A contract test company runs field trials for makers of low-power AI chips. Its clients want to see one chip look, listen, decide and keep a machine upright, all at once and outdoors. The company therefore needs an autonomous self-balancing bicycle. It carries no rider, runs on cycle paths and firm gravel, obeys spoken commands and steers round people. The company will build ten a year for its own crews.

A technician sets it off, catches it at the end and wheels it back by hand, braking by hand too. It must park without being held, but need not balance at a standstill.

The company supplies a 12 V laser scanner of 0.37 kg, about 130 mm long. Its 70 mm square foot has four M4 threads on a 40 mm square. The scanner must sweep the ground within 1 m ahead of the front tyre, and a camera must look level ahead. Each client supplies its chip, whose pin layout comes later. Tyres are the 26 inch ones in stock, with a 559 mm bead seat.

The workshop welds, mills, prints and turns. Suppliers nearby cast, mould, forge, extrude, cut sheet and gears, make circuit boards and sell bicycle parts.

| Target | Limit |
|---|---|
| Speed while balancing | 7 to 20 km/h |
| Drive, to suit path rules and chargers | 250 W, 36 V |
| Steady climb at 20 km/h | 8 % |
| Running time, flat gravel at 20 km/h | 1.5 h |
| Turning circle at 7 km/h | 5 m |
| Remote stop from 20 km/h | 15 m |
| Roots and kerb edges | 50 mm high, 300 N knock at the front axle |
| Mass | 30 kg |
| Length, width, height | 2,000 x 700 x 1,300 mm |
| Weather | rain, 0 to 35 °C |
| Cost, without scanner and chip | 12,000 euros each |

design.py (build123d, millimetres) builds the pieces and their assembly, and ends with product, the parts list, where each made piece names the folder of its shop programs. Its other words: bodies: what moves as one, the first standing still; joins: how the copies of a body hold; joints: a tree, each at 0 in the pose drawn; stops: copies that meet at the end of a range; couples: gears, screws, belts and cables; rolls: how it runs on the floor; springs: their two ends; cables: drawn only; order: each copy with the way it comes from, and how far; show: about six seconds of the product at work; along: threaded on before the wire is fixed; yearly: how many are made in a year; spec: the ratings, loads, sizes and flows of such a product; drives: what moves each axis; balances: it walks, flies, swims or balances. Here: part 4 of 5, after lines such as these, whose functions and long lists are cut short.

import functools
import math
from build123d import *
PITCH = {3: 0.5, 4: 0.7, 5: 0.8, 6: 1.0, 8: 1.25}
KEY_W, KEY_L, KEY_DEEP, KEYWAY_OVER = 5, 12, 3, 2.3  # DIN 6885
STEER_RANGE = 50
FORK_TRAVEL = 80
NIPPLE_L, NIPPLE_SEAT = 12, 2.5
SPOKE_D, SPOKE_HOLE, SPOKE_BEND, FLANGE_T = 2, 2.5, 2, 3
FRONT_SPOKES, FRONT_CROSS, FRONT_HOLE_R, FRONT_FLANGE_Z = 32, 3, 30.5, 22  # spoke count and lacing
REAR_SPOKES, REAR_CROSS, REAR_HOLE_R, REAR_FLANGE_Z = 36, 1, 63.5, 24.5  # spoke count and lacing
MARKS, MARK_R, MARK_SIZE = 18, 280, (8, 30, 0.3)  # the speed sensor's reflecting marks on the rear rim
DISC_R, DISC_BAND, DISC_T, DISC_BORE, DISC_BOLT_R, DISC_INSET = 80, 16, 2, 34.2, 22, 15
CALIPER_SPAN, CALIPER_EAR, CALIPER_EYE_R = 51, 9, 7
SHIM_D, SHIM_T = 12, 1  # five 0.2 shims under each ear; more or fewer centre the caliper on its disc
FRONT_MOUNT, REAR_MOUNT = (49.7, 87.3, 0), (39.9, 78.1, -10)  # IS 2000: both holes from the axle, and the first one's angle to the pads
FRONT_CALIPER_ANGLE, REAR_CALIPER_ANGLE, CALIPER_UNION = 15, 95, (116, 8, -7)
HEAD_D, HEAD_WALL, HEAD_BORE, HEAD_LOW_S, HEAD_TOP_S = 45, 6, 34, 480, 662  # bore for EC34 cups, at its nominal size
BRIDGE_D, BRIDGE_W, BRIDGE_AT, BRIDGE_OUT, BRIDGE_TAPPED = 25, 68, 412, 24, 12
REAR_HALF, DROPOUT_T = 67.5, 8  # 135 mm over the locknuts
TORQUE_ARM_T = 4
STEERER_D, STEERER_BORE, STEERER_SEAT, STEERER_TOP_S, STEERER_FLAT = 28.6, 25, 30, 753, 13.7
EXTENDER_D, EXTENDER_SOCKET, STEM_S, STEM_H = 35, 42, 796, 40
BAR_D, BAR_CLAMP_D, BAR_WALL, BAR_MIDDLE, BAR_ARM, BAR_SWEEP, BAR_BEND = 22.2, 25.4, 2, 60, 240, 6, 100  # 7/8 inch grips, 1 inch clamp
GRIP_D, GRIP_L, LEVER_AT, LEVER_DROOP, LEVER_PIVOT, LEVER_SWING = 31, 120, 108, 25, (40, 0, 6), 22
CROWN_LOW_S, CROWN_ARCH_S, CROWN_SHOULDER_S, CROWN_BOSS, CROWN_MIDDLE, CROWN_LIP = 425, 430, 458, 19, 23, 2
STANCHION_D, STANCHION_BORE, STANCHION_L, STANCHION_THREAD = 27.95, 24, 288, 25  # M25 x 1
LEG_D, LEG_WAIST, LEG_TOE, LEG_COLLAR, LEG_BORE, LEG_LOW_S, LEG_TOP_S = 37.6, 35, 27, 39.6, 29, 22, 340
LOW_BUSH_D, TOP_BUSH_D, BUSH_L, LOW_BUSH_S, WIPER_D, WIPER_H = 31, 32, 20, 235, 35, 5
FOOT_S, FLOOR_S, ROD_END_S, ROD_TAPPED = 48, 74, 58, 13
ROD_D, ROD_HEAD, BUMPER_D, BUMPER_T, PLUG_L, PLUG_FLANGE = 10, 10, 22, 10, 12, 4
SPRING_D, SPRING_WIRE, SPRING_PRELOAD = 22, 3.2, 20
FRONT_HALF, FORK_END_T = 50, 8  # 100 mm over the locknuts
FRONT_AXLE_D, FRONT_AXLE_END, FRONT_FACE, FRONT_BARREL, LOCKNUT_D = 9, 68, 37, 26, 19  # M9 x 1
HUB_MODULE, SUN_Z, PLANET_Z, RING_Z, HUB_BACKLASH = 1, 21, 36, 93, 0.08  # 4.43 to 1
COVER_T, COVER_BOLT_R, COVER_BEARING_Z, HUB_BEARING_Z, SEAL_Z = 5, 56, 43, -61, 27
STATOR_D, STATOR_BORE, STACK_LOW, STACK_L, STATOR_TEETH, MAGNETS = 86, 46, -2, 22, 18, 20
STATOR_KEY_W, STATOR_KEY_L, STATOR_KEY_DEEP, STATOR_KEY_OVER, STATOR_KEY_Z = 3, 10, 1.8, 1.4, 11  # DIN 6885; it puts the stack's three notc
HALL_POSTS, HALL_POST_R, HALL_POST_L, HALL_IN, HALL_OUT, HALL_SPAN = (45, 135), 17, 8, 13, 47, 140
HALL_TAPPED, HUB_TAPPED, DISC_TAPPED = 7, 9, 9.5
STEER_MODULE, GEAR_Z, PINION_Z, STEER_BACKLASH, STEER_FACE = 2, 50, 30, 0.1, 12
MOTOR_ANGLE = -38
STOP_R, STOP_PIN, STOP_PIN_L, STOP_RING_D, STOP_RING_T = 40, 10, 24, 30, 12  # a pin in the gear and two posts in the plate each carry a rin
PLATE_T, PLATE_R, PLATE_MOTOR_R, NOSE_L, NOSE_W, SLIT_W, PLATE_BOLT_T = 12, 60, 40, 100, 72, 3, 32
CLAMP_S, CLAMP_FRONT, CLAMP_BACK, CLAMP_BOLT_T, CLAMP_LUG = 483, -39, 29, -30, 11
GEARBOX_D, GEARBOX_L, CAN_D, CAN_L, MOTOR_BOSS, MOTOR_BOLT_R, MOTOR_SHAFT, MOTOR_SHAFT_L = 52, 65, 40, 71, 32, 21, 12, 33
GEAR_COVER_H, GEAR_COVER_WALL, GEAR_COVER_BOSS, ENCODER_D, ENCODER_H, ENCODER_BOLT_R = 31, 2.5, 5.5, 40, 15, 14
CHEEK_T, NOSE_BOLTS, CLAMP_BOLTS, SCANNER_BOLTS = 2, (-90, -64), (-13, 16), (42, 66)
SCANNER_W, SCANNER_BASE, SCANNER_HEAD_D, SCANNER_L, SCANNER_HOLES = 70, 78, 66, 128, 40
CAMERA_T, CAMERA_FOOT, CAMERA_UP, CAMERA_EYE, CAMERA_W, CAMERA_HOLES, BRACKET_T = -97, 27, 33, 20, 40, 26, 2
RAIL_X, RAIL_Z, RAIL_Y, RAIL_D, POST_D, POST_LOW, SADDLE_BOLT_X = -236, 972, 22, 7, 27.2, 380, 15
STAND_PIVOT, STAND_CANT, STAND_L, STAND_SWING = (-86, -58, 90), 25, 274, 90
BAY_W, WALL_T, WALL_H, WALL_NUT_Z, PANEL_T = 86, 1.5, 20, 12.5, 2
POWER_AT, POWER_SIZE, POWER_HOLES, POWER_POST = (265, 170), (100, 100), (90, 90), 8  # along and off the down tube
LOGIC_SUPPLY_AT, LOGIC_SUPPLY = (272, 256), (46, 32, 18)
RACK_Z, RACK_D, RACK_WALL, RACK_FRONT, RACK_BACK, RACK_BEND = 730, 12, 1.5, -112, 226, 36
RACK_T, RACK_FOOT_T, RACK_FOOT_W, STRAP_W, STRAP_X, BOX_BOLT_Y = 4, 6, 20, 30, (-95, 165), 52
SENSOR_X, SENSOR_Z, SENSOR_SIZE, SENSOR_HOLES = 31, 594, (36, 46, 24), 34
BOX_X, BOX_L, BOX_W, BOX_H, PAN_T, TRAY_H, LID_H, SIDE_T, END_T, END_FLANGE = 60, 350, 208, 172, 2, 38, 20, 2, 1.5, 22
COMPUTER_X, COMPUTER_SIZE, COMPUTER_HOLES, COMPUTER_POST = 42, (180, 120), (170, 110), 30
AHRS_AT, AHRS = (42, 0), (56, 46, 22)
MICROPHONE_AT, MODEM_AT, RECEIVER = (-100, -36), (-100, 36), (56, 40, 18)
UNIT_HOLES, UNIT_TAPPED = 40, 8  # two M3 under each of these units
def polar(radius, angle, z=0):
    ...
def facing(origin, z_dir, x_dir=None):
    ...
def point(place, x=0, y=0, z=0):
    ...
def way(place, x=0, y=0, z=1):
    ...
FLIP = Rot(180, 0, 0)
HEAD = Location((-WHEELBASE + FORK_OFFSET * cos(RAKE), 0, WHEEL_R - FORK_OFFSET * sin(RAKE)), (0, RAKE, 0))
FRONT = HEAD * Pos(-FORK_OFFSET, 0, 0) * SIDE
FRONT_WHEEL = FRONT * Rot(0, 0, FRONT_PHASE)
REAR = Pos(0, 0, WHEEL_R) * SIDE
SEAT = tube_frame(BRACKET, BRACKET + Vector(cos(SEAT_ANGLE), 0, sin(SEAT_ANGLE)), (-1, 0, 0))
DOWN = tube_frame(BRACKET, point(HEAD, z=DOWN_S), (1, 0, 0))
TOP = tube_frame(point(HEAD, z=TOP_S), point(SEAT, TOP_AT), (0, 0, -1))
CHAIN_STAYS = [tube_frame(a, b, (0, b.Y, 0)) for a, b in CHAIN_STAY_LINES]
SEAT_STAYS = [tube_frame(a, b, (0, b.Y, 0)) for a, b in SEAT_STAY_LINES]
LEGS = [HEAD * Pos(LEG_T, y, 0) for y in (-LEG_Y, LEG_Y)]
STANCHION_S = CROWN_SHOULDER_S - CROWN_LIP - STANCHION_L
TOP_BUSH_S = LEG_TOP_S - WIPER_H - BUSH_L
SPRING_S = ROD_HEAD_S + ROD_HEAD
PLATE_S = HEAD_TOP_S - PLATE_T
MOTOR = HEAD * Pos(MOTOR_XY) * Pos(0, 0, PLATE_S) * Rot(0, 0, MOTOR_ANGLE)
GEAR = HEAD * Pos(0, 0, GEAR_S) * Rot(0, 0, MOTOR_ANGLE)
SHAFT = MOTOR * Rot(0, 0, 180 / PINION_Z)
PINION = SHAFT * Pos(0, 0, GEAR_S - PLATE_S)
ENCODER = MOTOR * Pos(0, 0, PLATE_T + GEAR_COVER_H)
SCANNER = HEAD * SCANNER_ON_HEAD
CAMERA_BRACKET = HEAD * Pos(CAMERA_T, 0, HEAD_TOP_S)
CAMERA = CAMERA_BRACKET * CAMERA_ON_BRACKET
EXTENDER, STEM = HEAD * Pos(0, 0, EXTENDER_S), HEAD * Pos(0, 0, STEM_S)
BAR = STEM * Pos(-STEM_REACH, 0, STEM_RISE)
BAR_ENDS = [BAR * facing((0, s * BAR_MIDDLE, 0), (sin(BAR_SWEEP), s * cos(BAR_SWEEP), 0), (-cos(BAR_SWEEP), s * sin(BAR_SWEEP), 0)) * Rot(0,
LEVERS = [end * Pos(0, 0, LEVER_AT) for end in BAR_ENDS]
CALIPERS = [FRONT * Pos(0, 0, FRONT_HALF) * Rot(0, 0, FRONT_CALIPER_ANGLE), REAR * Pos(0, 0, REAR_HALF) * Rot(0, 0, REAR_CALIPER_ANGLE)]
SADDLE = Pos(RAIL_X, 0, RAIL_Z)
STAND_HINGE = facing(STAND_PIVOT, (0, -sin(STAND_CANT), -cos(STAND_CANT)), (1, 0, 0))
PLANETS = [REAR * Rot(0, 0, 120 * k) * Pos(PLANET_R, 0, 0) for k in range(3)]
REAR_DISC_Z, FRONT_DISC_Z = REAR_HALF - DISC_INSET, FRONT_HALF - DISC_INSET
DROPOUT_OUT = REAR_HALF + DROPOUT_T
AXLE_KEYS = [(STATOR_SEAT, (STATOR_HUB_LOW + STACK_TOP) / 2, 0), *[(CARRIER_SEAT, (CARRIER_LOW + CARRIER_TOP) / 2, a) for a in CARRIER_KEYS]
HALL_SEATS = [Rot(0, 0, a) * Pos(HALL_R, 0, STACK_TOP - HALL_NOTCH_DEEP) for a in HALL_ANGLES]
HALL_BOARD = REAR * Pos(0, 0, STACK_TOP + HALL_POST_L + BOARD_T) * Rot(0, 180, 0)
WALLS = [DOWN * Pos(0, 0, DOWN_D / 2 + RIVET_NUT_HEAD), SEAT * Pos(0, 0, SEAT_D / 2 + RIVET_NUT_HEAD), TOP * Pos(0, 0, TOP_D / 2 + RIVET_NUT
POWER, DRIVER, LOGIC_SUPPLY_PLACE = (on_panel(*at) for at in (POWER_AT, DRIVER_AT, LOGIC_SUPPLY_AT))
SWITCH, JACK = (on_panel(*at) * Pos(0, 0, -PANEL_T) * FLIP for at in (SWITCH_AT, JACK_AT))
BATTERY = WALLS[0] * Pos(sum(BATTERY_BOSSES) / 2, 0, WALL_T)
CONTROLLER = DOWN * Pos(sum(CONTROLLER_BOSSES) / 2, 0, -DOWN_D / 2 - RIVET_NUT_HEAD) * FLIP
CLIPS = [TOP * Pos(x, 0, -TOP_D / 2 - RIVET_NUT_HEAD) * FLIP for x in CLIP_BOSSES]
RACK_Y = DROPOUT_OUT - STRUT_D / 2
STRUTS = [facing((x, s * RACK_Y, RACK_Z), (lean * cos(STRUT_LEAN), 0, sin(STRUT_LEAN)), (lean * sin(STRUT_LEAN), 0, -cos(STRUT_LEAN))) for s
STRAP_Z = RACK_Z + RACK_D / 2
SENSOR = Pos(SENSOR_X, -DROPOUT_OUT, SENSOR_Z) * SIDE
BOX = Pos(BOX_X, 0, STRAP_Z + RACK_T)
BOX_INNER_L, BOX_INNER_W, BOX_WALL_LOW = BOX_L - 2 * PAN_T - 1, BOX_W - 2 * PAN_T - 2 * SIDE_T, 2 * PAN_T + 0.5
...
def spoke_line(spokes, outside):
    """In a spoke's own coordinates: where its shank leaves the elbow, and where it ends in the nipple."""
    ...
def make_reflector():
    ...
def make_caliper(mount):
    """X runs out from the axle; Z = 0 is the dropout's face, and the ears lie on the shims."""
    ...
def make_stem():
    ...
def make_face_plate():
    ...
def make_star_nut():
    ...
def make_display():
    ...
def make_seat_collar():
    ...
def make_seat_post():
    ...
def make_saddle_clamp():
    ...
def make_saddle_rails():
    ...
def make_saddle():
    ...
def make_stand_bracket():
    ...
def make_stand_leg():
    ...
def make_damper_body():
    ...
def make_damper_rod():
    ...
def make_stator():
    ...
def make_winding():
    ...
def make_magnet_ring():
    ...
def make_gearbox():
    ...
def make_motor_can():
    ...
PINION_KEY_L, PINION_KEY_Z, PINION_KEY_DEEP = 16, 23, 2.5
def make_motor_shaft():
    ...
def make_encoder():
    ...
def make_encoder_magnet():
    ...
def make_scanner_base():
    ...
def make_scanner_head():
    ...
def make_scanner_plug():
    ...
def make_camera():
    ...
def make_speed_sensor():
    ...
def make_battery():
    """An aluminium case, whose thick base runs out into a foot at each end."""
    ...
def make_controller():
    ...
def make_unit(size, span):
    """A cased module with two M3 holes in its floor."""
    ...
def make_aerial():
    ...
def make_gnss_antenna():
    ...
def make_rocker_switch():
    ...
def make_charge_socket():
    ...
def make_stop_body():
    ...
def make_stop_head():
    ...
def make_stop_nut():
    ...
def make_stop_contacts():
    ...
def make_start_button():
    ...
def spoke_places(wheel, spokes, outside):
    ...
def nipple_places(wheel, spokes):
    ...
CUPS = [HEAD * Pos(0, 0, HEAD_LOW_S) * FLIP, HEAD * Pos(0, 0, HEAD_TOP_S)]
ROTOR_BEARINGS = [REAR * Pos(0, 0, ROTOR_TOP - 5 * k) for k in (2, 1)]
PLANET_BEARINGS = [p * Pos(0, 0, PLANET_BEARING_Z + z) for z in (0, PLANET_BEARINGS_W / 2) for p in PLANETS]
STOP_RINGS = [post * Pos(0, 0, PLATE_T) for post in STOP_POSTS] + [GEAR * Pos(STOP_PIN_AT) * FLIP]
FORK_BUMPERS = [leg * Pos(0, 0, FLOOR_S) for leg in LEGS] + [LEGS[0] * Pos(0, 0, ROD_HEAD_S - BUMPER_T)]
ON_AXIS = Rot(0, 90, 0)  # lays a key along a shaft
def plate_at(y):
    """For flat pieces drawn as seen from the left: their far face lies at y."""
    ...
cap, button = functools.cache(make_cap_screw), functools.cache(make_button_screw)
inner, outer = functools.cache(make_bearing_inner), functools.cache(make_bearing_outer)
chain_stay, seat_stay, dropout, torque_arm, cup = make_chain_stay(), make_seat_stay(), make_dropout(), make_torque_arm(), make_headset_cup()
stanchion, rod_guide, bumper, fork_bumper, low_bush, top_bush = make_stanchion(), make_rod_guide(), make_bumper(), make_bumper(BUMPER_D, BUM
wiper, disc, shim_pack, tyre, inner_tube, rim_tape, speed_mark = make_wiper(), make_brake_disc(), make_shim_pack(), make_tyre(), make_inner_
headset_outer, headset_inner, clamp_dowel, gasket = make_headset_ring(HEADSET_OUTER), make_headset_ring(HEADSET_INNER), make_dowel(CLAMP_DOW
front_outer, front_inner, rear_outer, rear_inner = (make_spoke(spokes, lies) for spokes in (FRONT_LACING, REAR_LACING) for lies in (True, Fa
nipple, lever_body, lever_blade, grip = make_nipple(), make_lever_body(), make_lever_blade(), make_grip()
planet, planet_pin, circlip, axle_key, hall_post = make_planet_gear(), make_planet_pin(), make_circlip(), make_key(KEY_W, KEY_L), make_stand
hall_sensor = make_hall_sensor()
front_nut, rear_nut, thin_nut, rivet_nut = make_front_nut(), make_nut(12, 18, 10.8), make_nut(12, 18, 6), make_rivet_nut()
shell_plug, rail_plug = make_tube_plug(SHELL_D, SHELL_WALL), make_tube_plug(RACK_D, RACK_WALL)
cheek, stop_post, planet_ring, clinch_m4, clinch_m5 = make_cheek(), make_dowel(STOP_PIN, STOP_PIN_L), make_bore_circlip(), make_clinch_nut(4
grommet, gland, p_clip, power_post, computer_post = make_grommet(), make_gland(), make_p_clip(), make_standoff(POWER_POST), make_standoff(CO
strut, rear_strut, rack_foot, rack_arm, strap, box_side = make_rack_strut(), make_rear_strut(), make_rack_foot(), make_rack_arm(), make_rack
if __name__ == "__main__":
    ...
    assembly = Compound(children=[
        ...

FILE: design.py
        EXTENDER * make_steerer_extender(),  # Steerer extender-1
        HEAD * Pos(0, 0, STEERER_TOP_S - 15) * make_star_nut(),  # Star nut-1
        STEM * Pos(0, 0, STEM_H) * make_top_cap(),  # Top cap-1
        STEM * Pos(0, 0, STEM_H + 1) * cap(6, 110),  # Top bolt-1
        STEM * make_stem(),  # Stem-1
        BAR * make_face_plate(),  # Face plate-1
        *[place * cap(5, 16) for place in STEM_SCREWS],  # Stem screw
        *[place * cap(5, 20) for place in FACE_SCREWS],  # Face screw
        BAR * make_handlebar(),  # Handlebar-1
        BAR * make_display(),  # Display-1
        *[place * lever_body for place in LEVERS],  # Lever body
        *[place * lever_blade for place in LEVERS],  # Lever blade
        *[end * Pos(0, 0, BAR_ARM) * grip for end in BAR_ENDS],  # Grip

        HEAD * Rot(0, 0, MOTOR_ANGLE) * make_steerer(),  # Steerer-1

        HEAD * make_crown(),  # Crown-1
        *[leg * Pos(0, 0, STANCHION_S) * stanchion for leg in LEGS],  # Stanchion
        *[leg * Pos(0, 0, STANCHION_S) * rod_guide for leg in LEGS],  # Rod guide
        LEGS[0] * Pos(0, 0, CROWN_SHOULDER_S) * FLIP * make_spring_cap(),  # Spring cap-1
        LEGS[0] * make_spring_rod(),  # Spring rod-1
        LEGS[0] * Pos(0, 0, SPRING_S) * make_fork_spring(),  # Fork spring-1
        LEGS[1] * make_damper_body(),  # Damper body-1
        LEGS[1] * make_damper_rod(),  # Damper rod-1
        *[place * fork_bumper for place in FORK_BUMPERS],  # Fork bumper
        HEAD * make_fork_lowers(),  # Fork lowers-1
        *[leg * Pos(0, 0, LOW_BUSH_S) * low_bush for leg in LEGS],  # Lower bush
        *[leg * Pos(0, 0, TOP_BUSH_S) * top_bush for leg in LEGS],  # Upper bush
        *[leg * Pos(0, 0, LEG_TOP_S - WIPER_H) * wiper for leg in LEGS],  # Wiper
        *[place * cap(6, 20) for place in FOOT_SCREWS],  # Foot screw

        FRONT_WHEEL * make_front_hub(),  # Front hub-1
        FRONT * make_front_axle(),  # Front axle-1
        *[place * front_nut for place in FRONT_NUT_PLACES],  # Front axle nut
        *[place * front_outer for place in spoke_places(FRONT_WHEEL, FRONT_LACING, True)],  # Front outer spoke
        *[place * front_inner for place in spoke_places(FRONT_WHEEL, FRONT_LACING, False)],  # Front inner spoke
        *[place * nipple for place in nipple_places(FRONT_WHEEL, FRONT_LACING)],  # Front nipple
        FRONT_WHEEL * make_rim(FRONT_LACING),  # Front rim-1
        FRONT_WHEEL * make_reflector(),  # Reflector-1
        *[wheel * rim_tape for wheel in (FRONT_WHEEL, REAR)],  # Rim tape
        *[wheel * tyre for wheel in (FRONT_WHEEL, REAR)],  # Tyre
        *[wheel * inner_tube for wheel in (FRONT_WHEEL, REAR)],  # Inner tube
        *[wheel * Pos(0, 0, z) * disc for wheel, z in ((FRONT_WHEEL, FRONT_DISC_Z), (REAR, REAR_DISC_Z))],  # Brake disc
        *[place * button(5, 10) for place in FRONT_DISC_SCREWS + REAR_DISC_SCREWS],  # Disc screw
        CALIPERS[0] * make_caliper(FRONT_MOUNT),  # Front caliper-1
        CALIPERS[1] * make_caliper(REAR_MOUNT),  # Rear caliper-1
        *[place * shim_pack for place in SHIMS],  # Caliper shim
        *[place * cap(6, 18) for place in FRONT_CALIPER_SCREWS + REAR_CALIPER_SCREWS],  # Caliper screw

        REAR * make_motor_axle(),  # Motor axle-1
        *[REAR * Rot(0, 0, angle) * Pos(seat / 2 - KEY_DEEP, 0, middle) * ON_AXIS * axle_key for seat, middle, angle in AXLE_KEYS],  # Axle key
        REAR * make_stator_hub(),  # Stator hub-1
        REAR * Pos(STATOR_BORE / 2 - STATOR_KEY_DEEP, 0, STATOR_KEY_Z) * ON_AXIS * make_key(STATOR_KEY_W, STATOR_KEY_L),  # Stator key-1
        REAR * make_stator(),  # Stator-1
        REAR * make_winding(),  # Winding-1
        *[place * hall_post for place in HALL_STANDOFFS],  # Hall post
        *[REAR * place * hall_sensor for place in HALL_SEATS],  # Hall sensor
        HALL_BOARD * make_hall_board(),  # Hall board-1
        *[place * button(3, 6) for place in HALL_SCREWS],  # Hall screw
        REAR * make_magnet_ring(),  # Magnet ring-1
        REAR * make_rotor_bell(),  # Rotor bell-1
        REAR * make_rotor_hub(),  # Rotor hub-1
        *[place * button(4, 8) for place in ROTOR_SCREWS],  # Rotor screw
        *[place * outer(15, 24, 5) for place in ROTOR_BEARINGS],  # Rotor outer ring
        *[place * inner(15, 24, 5) for place in ROTOR_BEARINGS],  # Rotor inner ring
        REAR * make_sun_gear(),  # Sun gear-1
        REAR * make_carrier(),  # Carrier-1
        *[place * planet_pin for place in PLANETS],  # Planet pin
        *[place * Rot(0, 0, 180 / PLANET_Z) * planet for place in PLANETS],  # Planet gear
        *[place * outer(8, 22, 7) for place in PLANET_BEARINGS],  # Planet outer ring
        *[place * inner(8, 22, 7) for place in PLANET_BEARINGS],  # Planet inner ring
        *[place * Pos(0, 0, CIRCLIP_Z) * circlip for place in PLANETS],  # Circlip
        *[place * Pos(0, 0, -1) * planet_ring for place in PLANET_BEARINGS[:3]],  # Bore circlip
        REAR * Rot(0, 0, 180 / RING_Z) * make_ring_gear(),  # Ring gear-1
        REAR * make_motor_shell(),  # Motor shell-1
        REAR * Pos(0, 0, HUB_BEARING_Z) * outer(12, 28, 8),  # Shell outer ring-1
        REAR * Pos(0, 0, HUB_BEARING_Z) * inner(12, 28, 8),  # Shell inner ring-1
        REAR * make_motor_cover(),  # Motor cover-1
        REAR * Pos(0, 0, COVER_BEARING_Z) * outer(17, 30, 7),  # Cover outer ring-1
        REAR * Pos(0, 0, COVER_BEARING_Z) * inner(17, 30, 7),  # Cover inner ring-1
        REAR * Pos(0, 0, SEAL_Z) * make_o_ring(),  # Cover seal-1
        *[place * button(4, 12) for place in HUB_SCREWS],  # Hub screw
        REAR * Pos(0, 0, -REAR_HALF) * make_rear_spacer(),  # Rear spacer-1
        *[REAR * Pos(0, 0, z) * torque_arm for z in (DROPOUT_OUT, -DROPOUT_OUT - TORQUE_ARM_T)],  # Torque arm
        *[place * cap(5, 12) for place in TORQUE_SCREWS],  # Torque screw
        *[place * rear_nut for place in REAR_NUT_PLACES],  # Rear axle nut
        *[place * rear_outer for place in spoke_places(REAR, REAR_LACING, True)],  # Rear outer spoke
        *[place * rear_inner for place in spoke_places(REAR, REAR_LACING, False)],  # Rear inner spoke
        *[place * nipple for place in nipple_places(REAR, REAR_LACING)],  # Rear nipple
        REAR * make_rim(REAR_LACING),  # Rear rim-1
        *[place * speed_mark for place in SPEED_MARKS],  # Speed mark

        *[HEAD * place * clamp_dowel for place in CLAMP_DOWELS],  # Clamp dowel
        HEAD * Pos(0, 0, PLATE_S) * make_steering_plate(),  # Steering plate-1
        HEAD * Pos(0, 0, CLAMP_S) * make_lower_clamp(),  # Lower clamp-1
        *[place * cap(5, 25) for place in PINCH_SCREWS + GEAR_PINCH_SCREWS],  # Pinch screw
        MOTOR * make_gearbox(),  # Steering gearbox-1
        MOTOR * make_motor_can(),  # Steering motor-1
        SHAFT * make_motor_shaft(),  # Steering shaft-1
        SHAFT * Pos(MOTOR_SHAFT / 2 - PINION_KEY_DEEP, 0, PINION_KEY_Z) * ON_AXIS * make_key(PINION_KEY_W, PINION_KEY_L),  # Pinion key-1
        *[place * cap(5, 20) for place in MOTOR_SCREWS],  # Motor screw
        PINION * make_pinion(),  # Pinion-1
        PINION_SET_SCREW * make_set_screw(5, 6),  # Pinion set screw-1
        PINION * Pos(0, 0, STEER_FACE) * make_encoder_magnet(),  # Encoder magnet-1
        GEAR * make_steerer_gear(),  # Steerer gear-1
        GEAR_SET_SCREW * make_set_screw(6, 12),  # Gear set screw-1
        GEAR * Pos(STOP_PIN_AT.X, STOP_PIN_AT.Y, STEER_FACE - STOP_PIN_L) * make_dowel(STOP_PIN, STOP_PIN_L),  # Stop pin-1
        *[place * stop_post for place in STOP_POSTS],  # Stop post
        *[place * bumper for place in STOP_RINGS],  # Bumper
        HEAD * Pos(0, 0, HEAD_TOP_S) * make_gear_cover(),  # Gear cover-1
        *[place * cap(4, 40) for place in COVER_SCREWS],  # Cover screw
        ENCODER * make_encoder(),  # Encoder-1
        *[place * button(3, 6) for place in ENCODER_SCREWS],  # Encoder screw
        *[HEAD * plate_at(y) * cheek for y in (-NOSE_W / 2, NOSE_W / 2 + CHEEK_T)],  # Cheek
        *[place * button(4, 10) for place in CHEEK_SCREWS],  # Cheek screw
        SCANNER * make_scanner_plate(),  # Scanner plate-1
        SCANNER * make_scanner_base(),  # Scanner base-1
        SCANNER * make_scanner_head(),  # Scanner head-1
        SCANNER * make_scanner_plug(),  # Scanner plug-1
        *[place * cap(4, 14) for place in SCANNER_SCREWS],  # Scanner screw
        CAMERA_BRACKET * make_camera_bracket(),  # Camera bracket-1
        *[place * button(4, 10) for place in BRACKET_SCREWS],  # Bracket screw
        CAMERA * make_camera(),  # Camera-1
        *[place * button(3, 8) for place in CAMERA_SCREWS],  # Camera screw

        COLLAR * make_seat_collar(),  # Seat collar-1
        COLLAR_SCREW * cap(5, 16),  # Collar screw-1
        SADDLE * make_seat_post(),  # Seat post-1
        SADDLE * make_saddle_clamp(),  # Saddle clamp-1
        SADDLE_SCREW * cap(8, 25),  # Saddle screw-1
        SADDLE * make_saddle(),  # Saddle-1
        SADDLE * make_saddle_rails(),  # Saddle rails-1
        REAR * make_stand_bracket(),  # Stand bracket-1
        REAR * STAND_HINGE * make_stand_leg(),  # Stand leg-1
        *[place * cap(6, 16) for place in STAND_SCREWS],  # Stand screw

        WALLS[0] * make_lower_wall(),  # Lower wall-1
        WALLS[1] * make_seat_wall(),  # Seat wall-1
        WALLS[2] * make_top_wall(),  # Top wall-1
        WALLS[3] * make_front_wall(),  # Front wall-1
        *[place * clinch_m4 for nuts in WALL_NUTS for place in nuts],  # Wall nut
        *[place * button(5, 16) for place in WALL_SCREWS],  # Wall screw
        *[place * grommet for place in GROMMETS],  # Grommet
        plate_at(-BAY_W / 2) * make_left_panel(),  # Left panel-1
        plate_at(BAY_W / 2 + PANEL_T) * make_right_panel(),  # Right panel-1
        *[place * button(4, 6) for place in LEFT_PANEL_SCREWS + RIGHT_PANEL_SCREWS],  # Panel screw
        BATTERY * make_battery(),  # Battery-1
        CONTROLLER * make_controller(),  # Hub controller-1
        *[place * cap(5, 20) for place in BATTERY_SCREWS + CONTROLLER_SCREWS],  # Lug screw
        *[place * power_post for place in POWER_POSTS],  # Power post
        POWER * Pos(0, 0, POWER_POST) * make_power_board(),  # Power board-1
        DRIVER * Pos(0, 0, POWER_POST) * make_driver_board(),  # Driver board-1
        *[place * button(3, 5) for place in POWER_SCREWS],  # Power screw
        LOGIC_SUPPLY_PLACE * make_unit(LOGIC_SUPPLY, LOGIC_SUPPLY[0] - 16),  # Logic converter-1
        *[place * button(3, 6) for place in BACK_SCREWS],  # Back screw
        SWITCH * make_rocker_switch(),  # Main switch-1
        JACK * make_charge_socket(),  # Charge socket-1
        JACK * Pos(0, 0, -PANEL_T) * FLIP * make_nut(8, 13, 4),  # Socket nut-1
        *[place * p_clip for place in CLIPS],  # Cable clip
        *[place * button(5, 16) for place in CLIP_SCREWS],  # Clip screw

        Pos(0, 0, RACK_Z) * make_rack_rail(),  # Rack rail-1
        *[facing((RACK_FRONT, y, RACK_Z), (-1, 0, 0)) * rail_plug for y in (-RACK_Y, RACK_Y)],  # Rail plug
        *[STRUTS[k] * strut for k in (0, 1, 3, 4)],  # Rack strut
        *[STRUTS[k] * rear_strut for k in (2, 5)],  # Rear strut
        *[REAR * Pos(0, 0, z) * rack_foot for z in (DROPOUT_OUT, -DROPOUT_OUT - RACK_FOOT_T)],  # Rack foot
        *[plate_at(y) * rack_arm for y in (-BRIDGE_W / 2, BRIDGE_W / 2 + RACK_T)],  # Rack arm
        *[Pos(x, 0, STRAP_Z) * strap for x in STRAP_X],  # Rack strap
        *[place * clinch_m5 for place in STRAP_NUTS],  # Strap nut
        *[place * cap(5, 14) for place in RACK_SCREWS],  # Rack screw
        SENSOR * make_sensor_bracket(),  # Sensor bracket-1
        SENSOR * make_speed_sensor(),  # Speed sensor-1
        *[place * button(3, 8) for place in SENSOR_SCREWS],  # Sensor screw

        BOX * make_box_tray(),  # Box tray-1
        *[place * gasket for place in GASKETS],  # Box gasket
        *[place * button(5, 10) for place in BOX_BOLTS],  # Box bolt
        BOX_ENDS[0] * make_box_front(),  # Box front-1
        BOX_ENDS[1] * make_box_rear(),  # Box rear-1
        *[place * clinch_m4 for nuts in END_NUTS for place in nuts],  # End nut
        *[BOX * plate_at(y) * box_side for y in (-BOX_INNER_W / 2, BOX_INNER_W / 2 + SIDE_T)],  # Box side
        BOX * Pos(0, 0, BOX_H) * FLIP * make_box_lid(),  # Box lid-1
        *[place * button(4, 8) for place in TRAY_SCREWS + LID_SCREWS],  # Box screw
        *[place * gland for place in GLANDS + WALL_GLANDS],  # Gland
        *[place * thin_nut for place in GLAND_NUTS + WALL_GLAND_NUTS],  # Gland nut
        STOP_BUTTON * make_stop_body(),  # Stop body-1
        STOP_BUTTON * make_stop_head(),  # Stop head-1
        STOP_BUTTON * make_stop_contacts(),  # Stop contacts-1
        STOP_BUTTON * Pos(0, 0, 2 - END_T) * make_stop_nut(),  # Stop nut-1
        START_BUTTON * make_start_button(),  # Start button-1
        START_BUTTON * Pos(0, 0, -END_T) * FLIP * make_nut(12, 14, 2.5),  # Start nut-1
        UNITS[0] * make_unit(AHRS, UNIT_HOLES),  # Attitude unit-1
        UNITS[1] * make_unit(RECEIVER, UNIT_HOLES),  # Microphone receiver-1
        UNITS[2] * make_unit(RECEIVER, UNIT_HOLES),  # Radio modem-1
        *[place * computer_post for place in COMPUTER_POSTS],  # Computer post
        *[place * button(3, 8) for place in FLOOR_SCREWS],  # Floor screw
        COMPUTER * Pos(0, 0, COMPUTER_POST) * make_computer_board(),  # Computer board-1
        *[place * button(3, 6) for place in COMPUTER_SCREWS],  # Computer screw
        AERIAL * make_aerial(),  # Aerial-1
        AERIAL * Pos(0, 0, -PAN_T) * FLIP * make_nut(8, 13, 4),  # Aerial nut-1
        GNSS * make_gnss_antenna(),  # Satellite receiver-1
        GNSS * Pos(0, 0, -PAN_T) * FLIP * thin_nut,  # Receiver nut-1
    ])


# ---- The product
ALLOY, SHEET, BLACK, ANODISED = "aluminium 6061-T6", "aluminium 5052-H32", "black paint", "#1d1d1f anodised"
PANEL_GREY, BOX_GREY, TRIM_GREY = "#2c2c2f paint", "#232328 paint", "#4a4a4e paint"


def n(name, *numbers):
    return [f"{name}-{k}" for k in numbers or (1,)]


def every(name, count):
    return n(name, *range(1, count + 1))


def thread(male, d, pitch, start, end):
    return {"male": male, "d": d, "pitch": pitch, "from": list(start), "to": list(end)}


def tapped_at(places, d, depth):
    return [thread(False, d, PITCH[d], p.position, point(p, z=-depth)) for p in places]


def made(name, material, finish, **more):
    return {name: {"folder": name.lower().replace(" ", "_"), "material": material, "finish": finish, **more}}


def unit(name, sold_as, material, finish, grams, **more):
    return {name: {"bought": sold_as, "material": material, "finish": finish, "grams": grams, **more}}


def standard(sold_as, *names):
    return {name: {"bought": sold_as} for name in names}


def bearing(size, place):
    return standard(f"BEARING {size}", f"{place} outer ring", f"{place} inner ring")


def wheel_bearing(size, sizes, place, outer_grams, inner_grams):
    """C3 clearance leaves the balls their play in the tight seat."""
    sold_as = f"sealed ball bearing {size}-2RS C3, {sizes}"
    return {**unit(f"{place} outer ring", sold_as, "bearing steel", "steel", outer_grams), **unit(f"{place} inner ring", sold_as, "bearing steel", "steel", inner_grams)}


def spoke_unit(name, spokes, outside):
    knee, end = spoke_line(spokes, outside)
    run = end - knee
    return unit(name, f"stainless spoke 2.0 x {run.length:.0f}", "stainless steel 304", "steel", 6.2, flexible=True, threads=[thread(True, SPOKE_D, 0.45, end - run.normalized() * 10, end)])


def underside(span):
    return tapped_at([Pos(s * span / 2, 0) * FLIP for s in (-1, 1)], 3, UNIT_TAPPED)


def standoff_unit(name, length, grams):
    deep = min(8, length / 2)
    return unit(name, f"brass board spacer M3 x {length}, tapped at both ends", "brass", "brass", grams, threads=tapped_at([Pos(0, 0, length), FLIP], 3, deep))


HUB_KIT = "frameless outer-rotor brushless motor 97 x 22, 36 V 250 W, 3.5 N m rated, 9.5 N m peak"
STEER_MOTOR = "planetary gear motor 52 mm, 24 V 150 W, 53:1, 143 rpm, 7 N m rated, 12.5 N m peak"
ENCODER_KIT = "absolute magnetic encoder with shaft magnet, 12 bit, RS232, 5 V"
LASER_SCANNER = "2D laser scanner 270 deg, 30 m, 12 V 8 W"
HEADSET = "threadless headset EC34, 1 1/8 inch, with sealed angular contact bearings 41 x 30.15 x 6.5"
FORK = f"suspension fork 26 inch, {FORK_TRAVEL} mm travel, coil spring 4 N/mm preloaded {SPRING_PRELOAD} mm, damper, 1 1/8 inch steerer, IS disc mount"
FRONT_HUB_UNIT = "front disc hub with ball bearings, 100 mm, 32 holes, solid M9 x 1 axle"
START = "sealed push button 12 mm, IP67, 1 NO, 24 V 2 A"
STOP = "emergency stop button 16 mm, 30 mm head, twist release, 2 NC"
TYRE, LEVER = "bicycle tyre 48-559 with inner tube", "hydraulic brake lever with clamp and return spring"
STAND, SEAT_PAD = "rear kickstand KSA 18 with spring detent", "bicycle saddle with 7 mm rails"
PLUG_THREADS = [thread(True, STANCHION_THREAD, 1, (0, 0, 2), (0, 0, PLUG_L))]
PINCH_THREADS = tapped_at([p * Pos(0, 0, -10) for p in STEM_PINCH], 5, 8)
NIPPLE_THREAD = [thread(False, SPOKE_D, 0.45, (0, 0, NIPPLE_SEAT + 2 - NIPPLE_L), (0, 0, NIPPLE_SEAT + 2))]

PIECES = {}

for entry in [
    *[made(name, ALLOY, BLACK) for name in ("Head tube", "Down tube", "Top tube", "Seat tube", "Bracket shell", "Stay bridge", "Chain stay", "Seat stay", "Dropout",
                                            "Rack rail", "Rack strut", "Rear strut", "Rack foot", "Rack arm", "Rack strap", "Sensor bracket")],
    *[made(name, ALLOY, ANODISED) for name in ("Motor shell", "Motor cover", "Rear spacer", "Steering plate", "Lower clamp", "Scanner plate")],
    *[made(name, ALLOY, "aluminium") for name in ("Rotor bell", "Stator hub")],
    *[made(name, SHEET, PANEL_GREY) for name in ("Lower wall", "Seat wall", "Top wall", "Front wall", "Left panel", "Right panel", "Cheek", "Camera bracket")],
    *[made(name, SHEET, BOX_GREY) for name in ("Box front", "Box rear")],
    *[made(name, SHEET, TRIM_GREY) for name in ("Box tray", "Box lid")],
    *[made(name, "steel C45", "steel") for name in ("Rotor hub", "Carrier", "Planet pin", "Sun gear")],
    *[made(name, "FR4", "green") for name in ("Hall board", "Power board", "Driver board", "Computer board")],
    made("Box side", "PC", "#232328 plastic"),
    made("Box gasket", "foam", "black rubber"),
    made("Motor axle", "alloy steel 42CrMo4", "zinc steel"),
    made("Pinion", "steel C45", "zinc steel"),
    made("Steerer gear", "aluminium 7075-T6", ANODISED),
    made("Planet gear", "acetal (POM)", "white plastic"),
    made("Bumper", "rubber NBR", "black rubber"),
    made("Torque arm", "stainless steel 304", "stainless steel"),
    made("Gear cover", "PA12", "black plastic"),

    # screws that turn or shake (disc, hub, rotor, Hall, lug, caliper, motor, pinch, set and rack screws) go in with medium threadlocker
    standard("ISO4762 M4x14", "Scanner screw"), standard("ISO4762 M4x40", "Cover screw"),
    standard("ISO4762 M5x12", "Torque screw"), standard("ISO4762 M5x14", "Rack screw"), standard("ISO4762 M5x16", "Stem screw", "Collar screw"),
    standard("ISO4762 M5x20", "Face screw", "Motor screw", "Lug screw"), standard("ISO4762 M5x25", "Pinch screw"),
    standard("ISO4762 M6x16", "Stand screw"), standard("ISO4762 M6x18", "Caliper screw"), standard("ISO4762 M6x110", "Top bolt"), standard("ISO4762 M8x25", "Saddle screw"),
    standard("ISO7380 M3x5", "Power screw"), standard("ISO7380 M3x6", "Hall screw", "Encoder screw", "Back screw", "Computer screw"), standard("ISO7380 M3x8", "Camera screw", "Sensor screw", "Floor screw"),
    standard("ISO7380 M4x6", "Panel screw"), standard("ISO7380 M4x8", "Rotor screw", "Box screw"), standard("ISO7380 M4x10", "Cheek screw", "Bracket screw"), standard("ISO7380 M4x12", "Hub screw"),
    standard("ISO7380 M5x10", "Disc screw", "Box bolt"), standard("ISO7380 M5x16", "Wall screw", "Clip screw"),
    standard("ISO4026 M5x6", "Pinion set screw"), standard("ISO4026 M6x12", "Gear set screw"), standard("ISO2338 10x24", "Stop pin", "Stop post"),
    standard("ISO2338 5x10", "Clamp dowel"), standard("ISO4032 M12x1.25", "Rear axle nut"), standard("ISO4035 M12x1.5", "Gland nut", "Receiver nut"), standard("ISO4035 M8x1", "Socket nut", "Aerial nut"),
    standard("CLINCH M4", "Wall nut", "End nut"), standard("CLINCH M5", "Strap nut"), standard("ORING 101x1.5", "Cover seal"),
    standard("GLAND M12", "Gland"), standard("SWITCH rocker", "Main switch"), standard("JACK 5.5x2.1", "Charge socket"),
    bearing(6802, "Rotor"), bearing(608, "Planet"), wheel_bearing(6001, "12 x 28 x 8", "Shell", 14, 8), wheel_bearing(6903, "17 x 30 x 7", "Cover", 11, 7),
    unit("Headset outer ring", HEADSET, "bearing steel", "steel", 12), unit("Headset inner ring", HEADSET, "bearing steel", "steel", 10), unit("Headset cup", HEADSET, "aluminium", ANODISED, 17),
    unit("Crown race", HEADSET, "steel", "blackened steel", 18), unit("Compression ring", HEADSET, "aluminium", "aluminium", 2), unit("Headset cover", HEADSET, "aluminium", ANODISED, 9),
    unit("Top cap", HEADSET, "aluminium", ANODISED, 11),
    unit("Steerer", FORK, "steel", "zinc steel", 415), unit("Crown", FORK, "aluminium", BLACK, 470), unit("Fork lowers", FORK, "aluminium A356", BLACK, 1040),
    unit("Stanchion", FORK, "steel", "chrome", 355, threads=[thread(False, STANCHION_THREAD, 1, (0, 0, z), (0, 0, z + STANCHION_TAPPED)) for z in (0, STANCHION_L - STANCHION_TAPPED)]),
    unit("Spring cap", FORK, "aluminium", ANODISED, 26, threads=PLUG_THREADS), unit("Rod guide", FORK, "acetal (POM)", "black plastic", 9, threads=PLUG_THREADS),
    unit("Spring rod", FORK, "aluminium", "aluminium", 42, threads=tapped_at([Pos(0, 0, ROD_END_S) * FLIP], 6, ROD_TAPPED)),
    unit("Fork spring", FORK, "spring steel", "blackened steel", 157), unit("Fork bumper", FORK, "rubber NBR", "black rubber", 4),
    unit("Foot screw", FORK, "steel", "blackened steel", 7, threads=[thread(True, 6, 1, (0, 0, 0), (0, 0, -20))]),
    unit("Lower bush", FORK, "steel lined with bronze and PTFE", "bronze", 21), unit("Upper bush", FORK, "steel lined with bronze and PTFE", "bronze", 28), unit("Wiper", FORK, "rubber NBR", "black rubber", 4),
    unit("Damper body", FORK, "aluminium", ANODISED, 130, threads=[thread(True, STANCHION_THREAD, 1, (0, 0, CROWN_SHOULDER_S), (0, 0, CROWN_SHOULDER_S - PLUG_L))]),
    unit("Damper rod", FORK, "aluminium", "aluminium", 50, threads=tapped_at([Pos(0, 0, ROD_END_S) * FLIP], 6, 14)),
    unit("Front hub", FRONT_HUB_UNIT, "aluminium", ANODISED, 150, threads=tapped_at(ring_of(Pos(), DISC_BOLT_R, 6, FRONT_DISC_Z), 5, DISC_TAPPED)),
    unit("Front axle", FRONT_HUB_UNIT, "steel", "zinc steel", 180, threads=[thread(True, FRONT_AXLE_D, 1, (0, 0, s * FRONT_HALF), (0, 0, s * FRONT_AXLE_END)) for s in (-1, 1)]),
    unit("Front axle nut", "serrated flange axle nut M9 x 1", "steel", "zinc steel", 13, threads=[thread(False, FRONT_AXLE_D, 1, (0, 0, 0), (0, 0, 10))]),
    unit("Brake disc", "brake disc 160 mm, six-bolt", "stainless steel 420", "stainless steel", 150),
    unit("Caliper shim", "five shim washers DIN 988 6 x 12 x 0.2", "stainless steel 304", "steel", 0.7),
    unit("Handlebar", "flat handlebar 600 mm, 25.4 clamp, 6 deg sweep", "aluminium", ANODISED, 225),
    unit("Steerer extender", "steerer extender 1 1/8 inch, 119 long", "aluminium", ANODISED, 135, threads=PINCH_THREADS),
    unit("Ring gear", "hub motor ring gear, module 1, 93 teeth, 103 x 20, knurled rim", "steel C45", "steel", 235),
    unit("Rivet nut", "blind rivet nut M5, flat head, sheet 0.5-3, steel", "zinc steel", "zinc steel", 2, threads=[thread(False, 5, 0.8, (0, 0, -6.5), (0, 0, -12))]),
    unit("Axle key", "parallel key DIN6885 A 5 x 5 x 12, steel C45", "steel C45", "steel", 2.1), unit("Pinion key", "parallel key DIN6885 A 4 x 4 x 16, steel C45", "steel C45", "steel", 1.9),
    unit("Stator key", "parallel key DIN6885 A 3 x 3 x 10, steel C45", "steel C45", "steel", 0.7),
    unit("Circlip", "shaft circlip DIN 471 8 x 0.8, groove 7.6 x 0.9", "spring steel", "blackened steel", 0.24, flexible=True),
    unit("Bore circlip", "bore circlip DIN 472 22 x 1, groove 23 x 1.1", "spring steel", "blackened steel", 1.1, flexible=True),
    unit("Hall post", "brass board spacer M3 x 8 with 6 mm stud", "brass", "brass", 1.8, threads=[*tapped_at([Pos(0, 0, HALL_POST_L)], 3, 6), thread(True, 3, 0.5, (0, 0, -0.75), (0, 0, -6))]),
    unit("Hall sensor", "Hall latch DRV5013AD, TO-92S", "epoxy", "black plastic", 0.1),
    standoff_unit("Power post", POWER_POST, 1.3), standoff_unit("Computer post", COMPUTER_POST, 5.9),
    unit("Grommet", "rubber grommet for a 16 mm hole, 16 x 12, 1.5 mm panel", "rubber", "black rubber", 1.4, flexible=True),
    unit("Cable clip", "nylon P-clip 13 mm, M5", "PA6", "black plastic", 2),
    unit("Shell plug", "tube end plug for 35 mm bore", "rubber", "black rubber", 8), unit("Rail plug", "tube end plug for 9 mm bore", "rubber", "black rubber", 1),
    unit("Star nut", "headset star nut for a 28.6 steerer, M6", "spring steel", "zinc steel", 9, threads=tapped_at([Pos()], 6, 12)),
    unit("Stem", "threadless stem 80 mm, 28.6 x 25.4", "aluminium", BLACK, 135, threads=PINCH_THREADS + tapped_at([STEM.inverse() * p * Pos(0, 0, -9.6) for p in FACE_SCREWS], 5, 11.4)),
    unit("Face plate", "face plate for a 25.4 mm stem", "aluminium", BLACK, 25),
    unit("Display", "e-bike display with bar clamp, 36 V", "ABS", "#d8d8d8 plastic", 70),
    unit("Grip", "handlebar grip 22.2 x 123", "rubber", "dark grey rubber", 50),
    unit("Lever body", LEVER, "aluminium", BLACK, 80), unit("Lever blade", LEVER, "aluminium", "aluminium", 22),
    *[unit(f"{end} caliper", f"hydraulic disc brake caliper with pads, {end.lower()} IS mount, 160 mm", "aluminium", BLACK, 150, threads=tapped_at([Pos(p.X, p.Y, -SHIM_T) for p in caliper_holes(mount)], 6, CALIPER_EAR))
      for end, mount in (("Front", FRONT_MOUNT), ("Rear", REAR_MOUNT))],
    spoke_unit("Front outer spoke", FRONT_LACING, True), spoke_unit("Front inner spoke", FRONT_LACING, False), spoke_unit("Rear outer spoke", REAR_LACING, True), spoke_unit("Rear inner spoke", REAR_LACING, False),
    *[unit(name, "spoke nipple 2.0 x 12", "brass", "nickel", 1, threads=NIPPLE_THREAD) for name in ("Front nipple", "Rear nipple")],
    unit("Front rim", "double-wall bicycle rim 559 x 20, 32 holes", "aluminium", ANODISED, 560), unit("Rear rim", "double-wall bicycle rim 559 x 20, 36 holes", "aluminium", ANODISED, 560),
    unit("Tyre", TYRE, "rubber", "black rubber", 740), unit("Inner tube", TYRE, "butyl rubber", "black rubber", 190, flexible=True),
    unit("Rim tape", "self-adhesive woven rim tape, 15 mm", "fabric", "white", 14, flexible=True),
    unit("Speed mark", "self-adhesive retro-reflective tape, 8 x 30", "PET", "#77777a plastic", 0.1),
    unit("Reflector", "clip-on spoke reflector", "PC", "white plastic", 16),
    unit("Seat collar", "seat clamp 32 mm", "aluminium", ANODISED, 22, threads=tapped_at([COLLAR.inverse() * COLLAR_SCREW * Pos(0, 0, -10)], 5, 8)),
    unit("Seat post", "seat post 27.2 x 330", "aluminium", ANODISED, 250),
    unit("Saddle clamp", "saddle rail clamp plate, M8", "aluminium", ANODISED, 40, threads=tapped_at([Pos(SADDLE_BOLT_X, 0, 10)], 8, 9)),
    unit("Saddle", SEAT_PAD, "foam on a plastic shell", "black plastic", 230), unit("Saddle rails", SEAT_PAD, "steel", "steel", 130),
    unit("Stand bracket", STAND, "aluminium", BLACK, 90), unit("Stand leg", STAND, "aluminium", BLACK, 130),
    unit("Stator", HUB_KIT, "electrical steel", "steel", 440), unit("Winding", HUB_KIT, "copper", "copper", 240), unit("Magnet ring", HUB_KIT, "steel with neodymium magnets", "nickel", 240),
    unit("Steering gearbox", STEER_MOTOR, "steel", "blackened steel", 720, threads=tapped_at(ring_of(Pos(), MOTOR_BOLT_R, 4, 0, 45), 5, 10)),
    unit("Steering motor", STEER_MOTOR, "steel", BLACK, 480), unit("Steering shaft", STEER_MOTOR, "steel C45", "steel", 36),
    unit("Encoder", ENCODER_KIT, "aluminium", ANODISED, 45, threads=tapped_at([p * FLIP for p in ring_of(Pos(), ENCODER_BOLT_R, 3, 0)], 3, 6)),
    unit("Encoder magnet", ENCODER_KIT, "brass with a neodymium magnet", "brass", 6),
    unit("Scanner base", LASER_SCANNER, "aluminium", "#c9c9c9 paint", 250, threads=tapped_at([Pos(x, y) * FLIP for x, y in grid(SCANNER_HOLES, SCANNER_HOLES)], 4, 8)),
    unit("Scanner head", LASER_SCANNER, "PC", "black plastic", 100), unit("Scanner plug", LASER_SCANNER, "PC", "black plastic", 20),
    unit("Camera", "USB camera, 30 frames/s, 5 V", "ABS", "black plastic", 25, threads=tapped_at([Pos(s * CAMERA_HOLES / 2, 0, -BRACKET_T) for s in (-1, 1)], 3, UNIT_TAPPED)),
    unit("Speed sensor", "laser reflex sensor, 0.5 ms, NPN pulse output, 12 V", "ABS", "#34303f plastic", 45, threads=tapped_at([Pos(0, s * SENSOR_HOLES / 2) for s in (-1, 1)], 3, UNIT_TAPPED)),
    unit("Battery", "lithium-ion battery pack 36 V 10 Ah, 25 A, in an aluminium case, with protection board and thermistor", "aluminium", ANODISED, 2600),
    unit("Hub controller", "potted brushless motor controller 36 V 15 A, IP65, analogue input, regenerative brake input", "aluminium", ANODISED, 260),
    unit("Logic converter", "DC-DC converter 36 V to 12 V 3 A", "aluminium", "aluminium", 50, threads=underside(LOGIC_SUPPLY[0] - 16)),
    unit("Attitude unit", "attitude and heading reference unit, RS232, 5 V", "aluminium", "orange paint", 60, threads=underside(UNIT_HOLES)),
    unit("Microphone receiver", "wireless microphone receiver, USB, 5 V", "ABS", "black plastic", 35, threads=underside(UNIT_HOLES)),
    unit("Radio modem", "radio modem 433 MHz, 5 V, serial with 3.3 V logic", "aluminium", "aluminium", 45, threads=underside(UNIT_HOLES)),
    unit("Aerial", "whip aerial 433 MHz with bulkhead stud", "TPE on brass", "black plastic", 20, threads=[thread(True, 8, 1, (0, 0, 0), (0, 0, -10))]),
    unit("Satellite receiver", "GNSS antenna with receiver, 5 V, serial with 3.3 V logic, stud mount", "ASA", "white plastic", 85, threads=[thread(True, 12, 1.5, (0, 0, 0), (0, 0, -11))]),
    unit("Start button", START, "pa6", "black plastic", 4, threads=[thread(True, 12, 0.75, (0, 0, 0), (0, 0, -14))]), unit("Start nut", START, "brass", "nickel", 1, threads=[thread(False, 12, 0.75, (0, 0, 0), (0, 0, 2.5))]),
    unit("Stop body", STOP, "pa6", "black plastic", 5, threads=[thread(True, 16, 1, (0, 0, -9.5), (0, 0, -0.5))]), unit("Stop head", STOP, "pa6", "#8c1c18 plastic", 6),
    unit("Stop nut", STOP, "pa6", "grey plastic", 1.5, threads=[thread(False, 16, 1, (0, 0, -5.9), (0, 0, -2))]), unit("Stop contacts", STOP, "pa6", "grey plastic", 5),
]:
    PIECES.update(entry)

FRONT_SPOKE_COPIES = every("Front outer spoke", FRONT_SPOKES // 2) + every("Front inner spoke", FRONT_SPOKES // 2)
REAR_SPOKE_COPIES = every("Rear outer spoke", REAR_SPOKES // 2) + every("Rear inner spoke", REAR_SPOKES // 2)


def ones(*names):
    return [f"{name}-1" for name in names]


def pairs(*names):
    return [copy for name in names for copy in every(name, 2)]


FORK_UPPERS = ones("Steerer", "Crown", "Spring cap", "Fork spring", "Damper body") + pairs("Stanchion", "Rod guide")
FORK_LOWERS = ones("Fork lowers", "Spring rod", "Damper rod") + pairs("Lower bush", "Upper bush", "Wiper", "Foot screw") + every("Fork bumper", 3)
BODIES = {
    "frame": ones("Down tube"),
    "fork": FORK_UPPERS + ones("Crown race", "Compression ring", "Headset cover", "Steerer extender", "Star nut", "Top cap", "Top bolt", "Stem", "Face plate", "Handlebar", "Display", "Steerer gear", "Stop pin", "Gear set screw")
            + n("Pinch screw", 3, 4) + n("Bumper", 3) + pairs("Headset inner ring", "Lever body", "Grip") + every("Stem screw", 4) + every("Face screw", 4),
    "lowers": FORK_LOWERS + ones("Front axle", "Front caliper") + pairs("Front axle nut", "Caliper shim", "Caliper screw"),
    "front wheel": ones("Front hub", "Front rim", "Rim tape", "Reflector", "Tyre", "Inner tube", "Brake disc") + every("Disc screw", 6) + FRONT_SPOKE_COPIES + every("Front nipple", FRONT_SPOKES),
    "rear wheel": ones("Motor shell", "Motor cover", "Ring gear", "Shell outer ring", "Cover outer ring", "Cover seal", "Rear rim") + ["Rim tape-2", "Tyre-2", "Inner tube-2", "Brake disc-2"] + every("Hub screw", 6)
                  + n("Disc screw", *range(7, 13)) + REAR_SPOKE_COPIES + every("Rear nipple", REAR_SPOKES) + every("Speed mark", MARKS),
    "rotor": ones("Magnet ring", "Rotor bell", "Rotor hub", "Sun gear") + pairs("Rotor outer ring") + every("Rotor screw", 3),
    **{f"planet {k}": n("Planet gear", k) + n("Planet outer ring", k, k + 3) + n("Bore circlip", k) for k in (1, 2, 3)},
    "pinion": ones("Pinion", "Steering shaft", "Pinion key", "Pinion set screw", "Encoder magnet"),
    "left lever": n("Lever blade", 1), "right lever": n("Lever blade", 2), "stand": ones("Stand leg"), "stop button": ones("Stop head"),
}


def joined(kind, *links):
    """Each link is a copy and the copies that are joined to it."""
    return [[other, first, kind] for first, *others in links for other in others]


def numbers(lists, k):
    first = sum(map(len, lists[:k])) + 1
    return range(first, first + len(lists[k]))


WALL_NAMES = ones("Lower wall", "Seat wall", "Top wall", "Front wall")
JOINS = [
    *joined("weld",  # TIG; the slotted ends of the stays are welded shut but for a vent
            ["Bracket shell-1", "Down tube-1", "Seat tube-1", *pairs("Chain stay")], ["Head tube-1", "Down tube-1", "Top tube-1"], ["Seat tube-1", "Top tube-1", "Stay bridge-1"], ["Stay bridge-1", *pairs("Seat stay")],
            *[[f"Dropout-{k}", f"Chain stay-{k}", f"Seat stay-{k}"] for k in (1, 2)],
            ["Rack rail-1", *every("Rack strut", 4), *pairs("Rear strut", "Rack strap")], ["Rack strap-1", *pairs("Rack arm")], ["Sensor bracket-1", *pairs("Rack strut")],
            ["Rack foot-1", *n("Rack strut", 1, 2), "Rear strut-1"], ["Rack foot-2", *n("Rack strut", 3, 4), "Rear strut-2"]),
    *joined("press",
            ["Head tube-1", *pairs("Headset cup", "Clamp dowel")], ["Bracket shell-1", *pairs("Shell plug")], ["Rack rail-1", *pairs("Rail plug")],
            ["Steerer-1", "Star nut-1", "Crown race-1"], ["Handlebar-1", *pairs("Grip")],
            ["Front rim-1", "Tyre-1"], ["Rear rim-1", "Tyre-2"],  # the beads are levered over the rims and held there by 3 bar of air
            ["Motor axle-1", "Stator hub-1", "Carrier-1"], ["Stator hub-1", "Stator-1"],
            ["Rotor hub-1", "Sun gear-1", *pairs("Rotor outer ring")], ["Carrier-1", *every("Planet pin", 3)],
            *[[f"Planet gear-{k}", *n("Planet outer ring", k, k + 3)] for k in (1, 2, 3)], *[[f"Planet pin-{k}", *n("Planet inner ring", k, k + 3)] for k in (1, 2, 3)],
            ["Motor shell-1", "Ring gear-1", "Shell outer ring-1"], ["Motor cover-1", "Cover outer ring-1"], ["Stop pin-1", "Steerer gear-1", "Bumper-3"],
            *[[f"Stop post-{k}", "Steering plate-1", f"Bumper-{k}"] for k in (1, 2)],
            # clinch nuts are pressed in until the sheet flows into their groove
            *[[name, *n("Wall nut", *numbers(WALL_NUTS, k))] for k, name in enumerate(WALL_NAMES)], ["Box front-1", *n("End nut", 1, 2, 3, 4)], ["Box rear-1", *n("End nut", 5, 6, 7, 8)],
            ["Rack strap-1", *n("Strap nut", 1, 2)], ["Rack strap-2", *n("Strap nut", 3, 4)]),
    # rivet nuts are upset behind the tube's wall with pliers
    *joined("crimp", ["Down tube-1", *n("Rivet nut", 1, 2, 3, 4)], ["Seat tube-1", *n("Rivet nut", 5, 6)], ["Top tube-1", *n("Rivet nut", 7, 8, 9, 10)]),
    # levers and display come with their own pinch screws, which are left off, and the reflector clips on
    *joined("clamp", ["Head tube-1", "Steering plate-1", "Lower clamp-1"], ["Steerer-1", "Steerer extender-1", "Steerer gear-1"], ["Steerer extender-1", "Stem-1"],
            ["Handlebar-1", "Stem-1", "Face plate-1", "Display-1", *pairs("Lever body")],
            ["Seat tube-1", "Seat collar-1", "Seat post-1"], ["Saddle rails-1", "Seat post-1", "Saddle clamp-1"], ["Front inner spoke-1", "Reflector-1"]),
    *joined("glue", ["Rotor bell-1", "Magnet ring-1"], ["Pinion-1", "Encoder magnet-1"], ["Motor axle-1", *pairs("Rotor inner ring")], ["Stator-1", *every("Hall sensor", 3)],
            ["Front rim-1", "Rim tape-1"], ["Rear rim-1", "Rim tape-2", *every("Speed mark", MARKS)], ["Box tray-1", "Box gasket-1"], ["Box lid-1", "Box gasket-2"]),
    *joined("solder", ["Hall board-1", *every("Hall sensor", 3)]),
    *joined("snap", ["Right panel-1", "Main switch-1"]),
]


def joint(name, kind, on, moves, place, axis=(0, 0, 1), **more):
    return {"name": name, "type": kind, "on": on, "moves": moves, "at": list(place.position), "axis": list(way(place, *axis)), **more}


JOINTS = [
    # the steering motor works within this range; the stop's rubber rings meet 2 degrees further on
    joint("steering", "hinge", "frame", "fork", GEAR, range=[-STEER_RANGE, STEER_RANGE]),
    joint("pinion", "hinge", "frame", "pinion", PINION),
    joint("suspension", "slide", "fork", "lowers", LEGS[0] * Pos(0, 0, LOW_BUSH_S), range=[0, FORK_TRAVEL]),
    joint("front wheel", "hinge", "lowers", "front wheel", FRONT),
    joint("rear wheel", "hinge", "frame", "rear wheel", REAR),
    joint("rotor", "hinge", "frame", "rotor", REAR),
    *[joint(f"planet {k + 1}", "hinge", "frame", f"planet {k + 1}", place) for k, place in enumerate(PLANET_BEARINGS[:3])],
    *[joint(name, "hinge", "fork", name, place * Pos(LEVER_PIVOT), (0, -1, 0), range=[0, LEVER_SWING], holds_by="hand") for name, place in zip(("left lever", "right lever"), LEVERS)],  # their own springs return them, and oil works the pads
    joint("stand", "hinge", "frame", "stand", REAR * STAND_HINGE, range=[0, STAND_SWING], holds_by=ones("Stand bracket", "Stand leg")),
    joint("stop button", "slide", "frame", "stop button", STOP_BUTTON, (0, 0, -1), range=[0, 4], holds_by=ones("Stop body", "Stop head")),
]

# ---- Order of assembly
UPWARD, LEFT, REARWARD = Vector(0, 0, 1), Vector(0, -1, 0), Vector(1, 0, 0)
BEHIND, UP_DOWN_TUBE, OUT_OF_BAY = way(HEAD, 1, 0, 0), way(DOWN, 1, 0, 0), LEFT * 100


def put(names, direction=None, travel=40, **more):
    """Names are split at commas; a name without a number means its first copy."""
    if isinstance(names, str):
        names = [name if name[-1].isdigit() or name[0] == "@" else f"{name}-1" for name in names.split(", ")]
    return {"put": names, **({"from": list(direction), "travel": travel} if direction is not None else {}), **more}


def fit(name, places, travel=30, first=1, then=None):
    """Fasteners go in along their own axes, some after a move from the side; those that point the same way share a step."""
    steps = {}
    for k, place in enumerate(places):
        steps.setdefault(tuple(round(v, 4) + 0.0 for v in way(place)), []).append(f"{name}-{first + k}")
    return [put(names, path=[list(Vector(direction) * travel), list(then)]) if then else put(names, direction, travel) for direction, names in steps.items()]


def group(name, *steps):
    return {"group": name, "steps": list(steps)}


def rings(place, k, direction, travel=20):
    return put(n(f"{place} outer ring", k) + n(f"{place} inner ring", k), direction, travel)


def wheel_steps(end, k, wheel, spokes, copies):
    # each spoke is threaded through its flange and swung to the rim; the tyre is stretched on
    return [put(copies, in_place="threaded"), put(f"{end} rim", LEFT, 80), *fit(f"{end} nipple", nipple_places(wheel, spokes), 25),
            put(f"Rim tape-{k}", in_place="wound"), put(f"Tyre-{k}, Inner tube-{k}", LEFT, 80), put(f"Brake disc-{k}", LEFT, 70)]


def wall_group(k):
    cable_ways = ([put("Grommet-1", way(WALLS[0]), 15)], [], fit("Gland", WALL_GLANDS, first=len(GLANDS) + 1) + fit("Gland nut", WALL_GLAND_NUTS, first=len(GLANDS) + 1), [put(n("Grommet", 2, 3), way(WALLS[3]), 15)])
    return group(WALL_NAMES[k][:-2].lower(), put(WALL_NAMES[k]), *fit("Wall nut", WALL_NUTS[k], 10, numbers(WALL_NUTS, k)[0]), *cable_ways[k])


ORDER = [
    put("Bracket shell"), put("Down tube", UP_DOWN_TUBE), put("Seat tube", SEAT_AXIS, 60), put("Top tube", -way(TOP, 1, 0, 0)), put("Head tube", -BEHIND, 60), put("Stay bridge", -way(SEAT)),
    *[put(f"{name}-{k + 1}", way(place, 1, 0, 0)) for name, places in (("Chain stay", CHAIN_STAYS), ("Seat stay", SEAT_STAYS)) for k, place in enumerate(places)],
    put(pairs("Dropout"), (1, 0, -0.3), 60),
    *fit("Rivet nut", RIVET_NUTS, 20), put("Shell plug-1", LEFT), put("Shell plug-2", -LEFT),
    put(pairs("Clamp dowel"), -LEFT), put("Lower clamp", -HEAD_AXIS), put("Steering plate", HEAD_AXIS), *fit("Pinch screw", PINCH_SCREWS, 60), *fit("Stop post", STOP_POSTS), put(pairs("Bumper"), HEAD_AXIS, 20),
    *fit("Headset cup", CUPS), rings("Headset", 1, -HEAD_AXIS), rings("Headset", 2, HEAD_AXIS),
    put("Steering gearbox, Steering motor, Steering shaft", -HEAD_AXIS, 40), *fit("Motor screw", MOTOR_SCREWS), put("Pinion key", way(SHAFT, 1, 0, 0), 15),
    group("fork", put(FORK_UPPERS + FORK_LOWERS), put("Crown race", HEAD_AXIS, 310), put("Star nut", HEAD_AXIS)),
    put("@fork", -HEAD_AXIS, 310), put("Compression ring", HEAD_AXIS, 110), put("Headset cover", HEAD_AXIS, 110),
    group("gear", put("Steerer gear"), put("Stop pin", HEAD_AXIS), put("Bumper-3", -HEAD_AXIS, 20)), put("@gear", HEAD_AXIS, 190),
    put("Pinion", HEAD_AXIS), *fit("Pinion set screw", [PINION_SET_SCREW], 15), put("Encoder magnet", HEAD_AXIS),
    group("gear cover", put("Gear cover"), put("Encoder", HEAD_AXIS), *fit("Encoder screw", ENCODER_SCREWS)), put("@gear cover", HEAD_AXIS, 200), *fit("Cover screw", COVER_SCREWS, 50),
    put("Camera bracket", HEAD_AXIS), *fit("Bracket screw", BRACKET_SCREWS, 15), put("Camera", -way(CAMERA), 16), *fit("Camera screw", CAMERA_SCREWS, 15),
    put("Steerer extender", HEAD_AXIS, 60), put("Stem", HEAD_AXIS, 50), put("Top cap", HEAD_AXIS), put("Top bolt", HEAD_AXIS, 120), *fit("Stem screw", STEM_SCREWS),
    *fit("Gear set screw", [GEAR_SET_SCREW], 20), *fit("Pinch screw", GEAR_PINCH_SCREWS, 40, 3),
    # the display's band opens and goes on from above
    group("handlebar", put("Handlebar"), put("Display", along="Handlebar-1")), put("@handlebar", -BEHIND, 90), put("Face plate", -BEHIND), *fit("Face screw", FACE_SCREWS),
    *[put(f"{names[0]}-{k + 1}" + "".join(f", {name}-{k + 1}" for name in names[1:]), way(end), 160) for names in (["Lever body", "Lever blade"], ["Grip"]) for k, end in enumerate(BAR_ENDS)],
    group("scanner", put("Scanner plate"), put("Scanner base, Scanner head, Scanner plug", way(SCANNER)), *fit("Scanner screw", SCANNER_SCREWS)),
    put("Cheek-1", LEFT), put("Cheek-2", -LEFT), *fit("Cheek screw", CHEEK_SCREWS[:4], 20), *fit("Cheek screw", CHEEK_SCREWS[6:10], 20, 7),
    put("@scanner", way(SCANNER), 60), *fit("Cheek screw", CHEEK_SCREWS[4:6], 20, 5), *fit("Cheek screw", CHEEK_SCREWS[10:], 20, 11),
    group("front wheel", put("Front hub, Front axle"),
          *wheel_steps("Front", 1, FRONT_WHEEL, FRONT_LACING, FRONT_SPOKE_COPIES), *fit("Disc screw", FRONT_DISC_SCREWS), put("Reflector", LEFT)),
    group("front caliper", put("Front caliper"), put(n("Caliper shim", 1, 2), LEFT)), group("rear caliper", put("Rear caliper"), put(n("Caliper shim", 3, 4), LEFT)),
    put("@front wheel", -HEAD_AXIS, 100), *fit("Front axle nut", FRONT_NUT_PLACES), put("@front caliper", way(FRONT, *polar(1, FRONT_CALIPER_ANGLE)), 50), *fit("Caliper screw", FRONT_CALIPER_SCREWS),
    group("stator", put("Stator hub"), put("Stator key", REARWARD), put("Stator, Winding", -LEFT), *fit("Hall post", HALL_STANDOFFS),
          put(every("Hall sensor", 3), LEFT), put("Hall board", LEFT), *fit("Hall screw", HALL_SCREWS)),
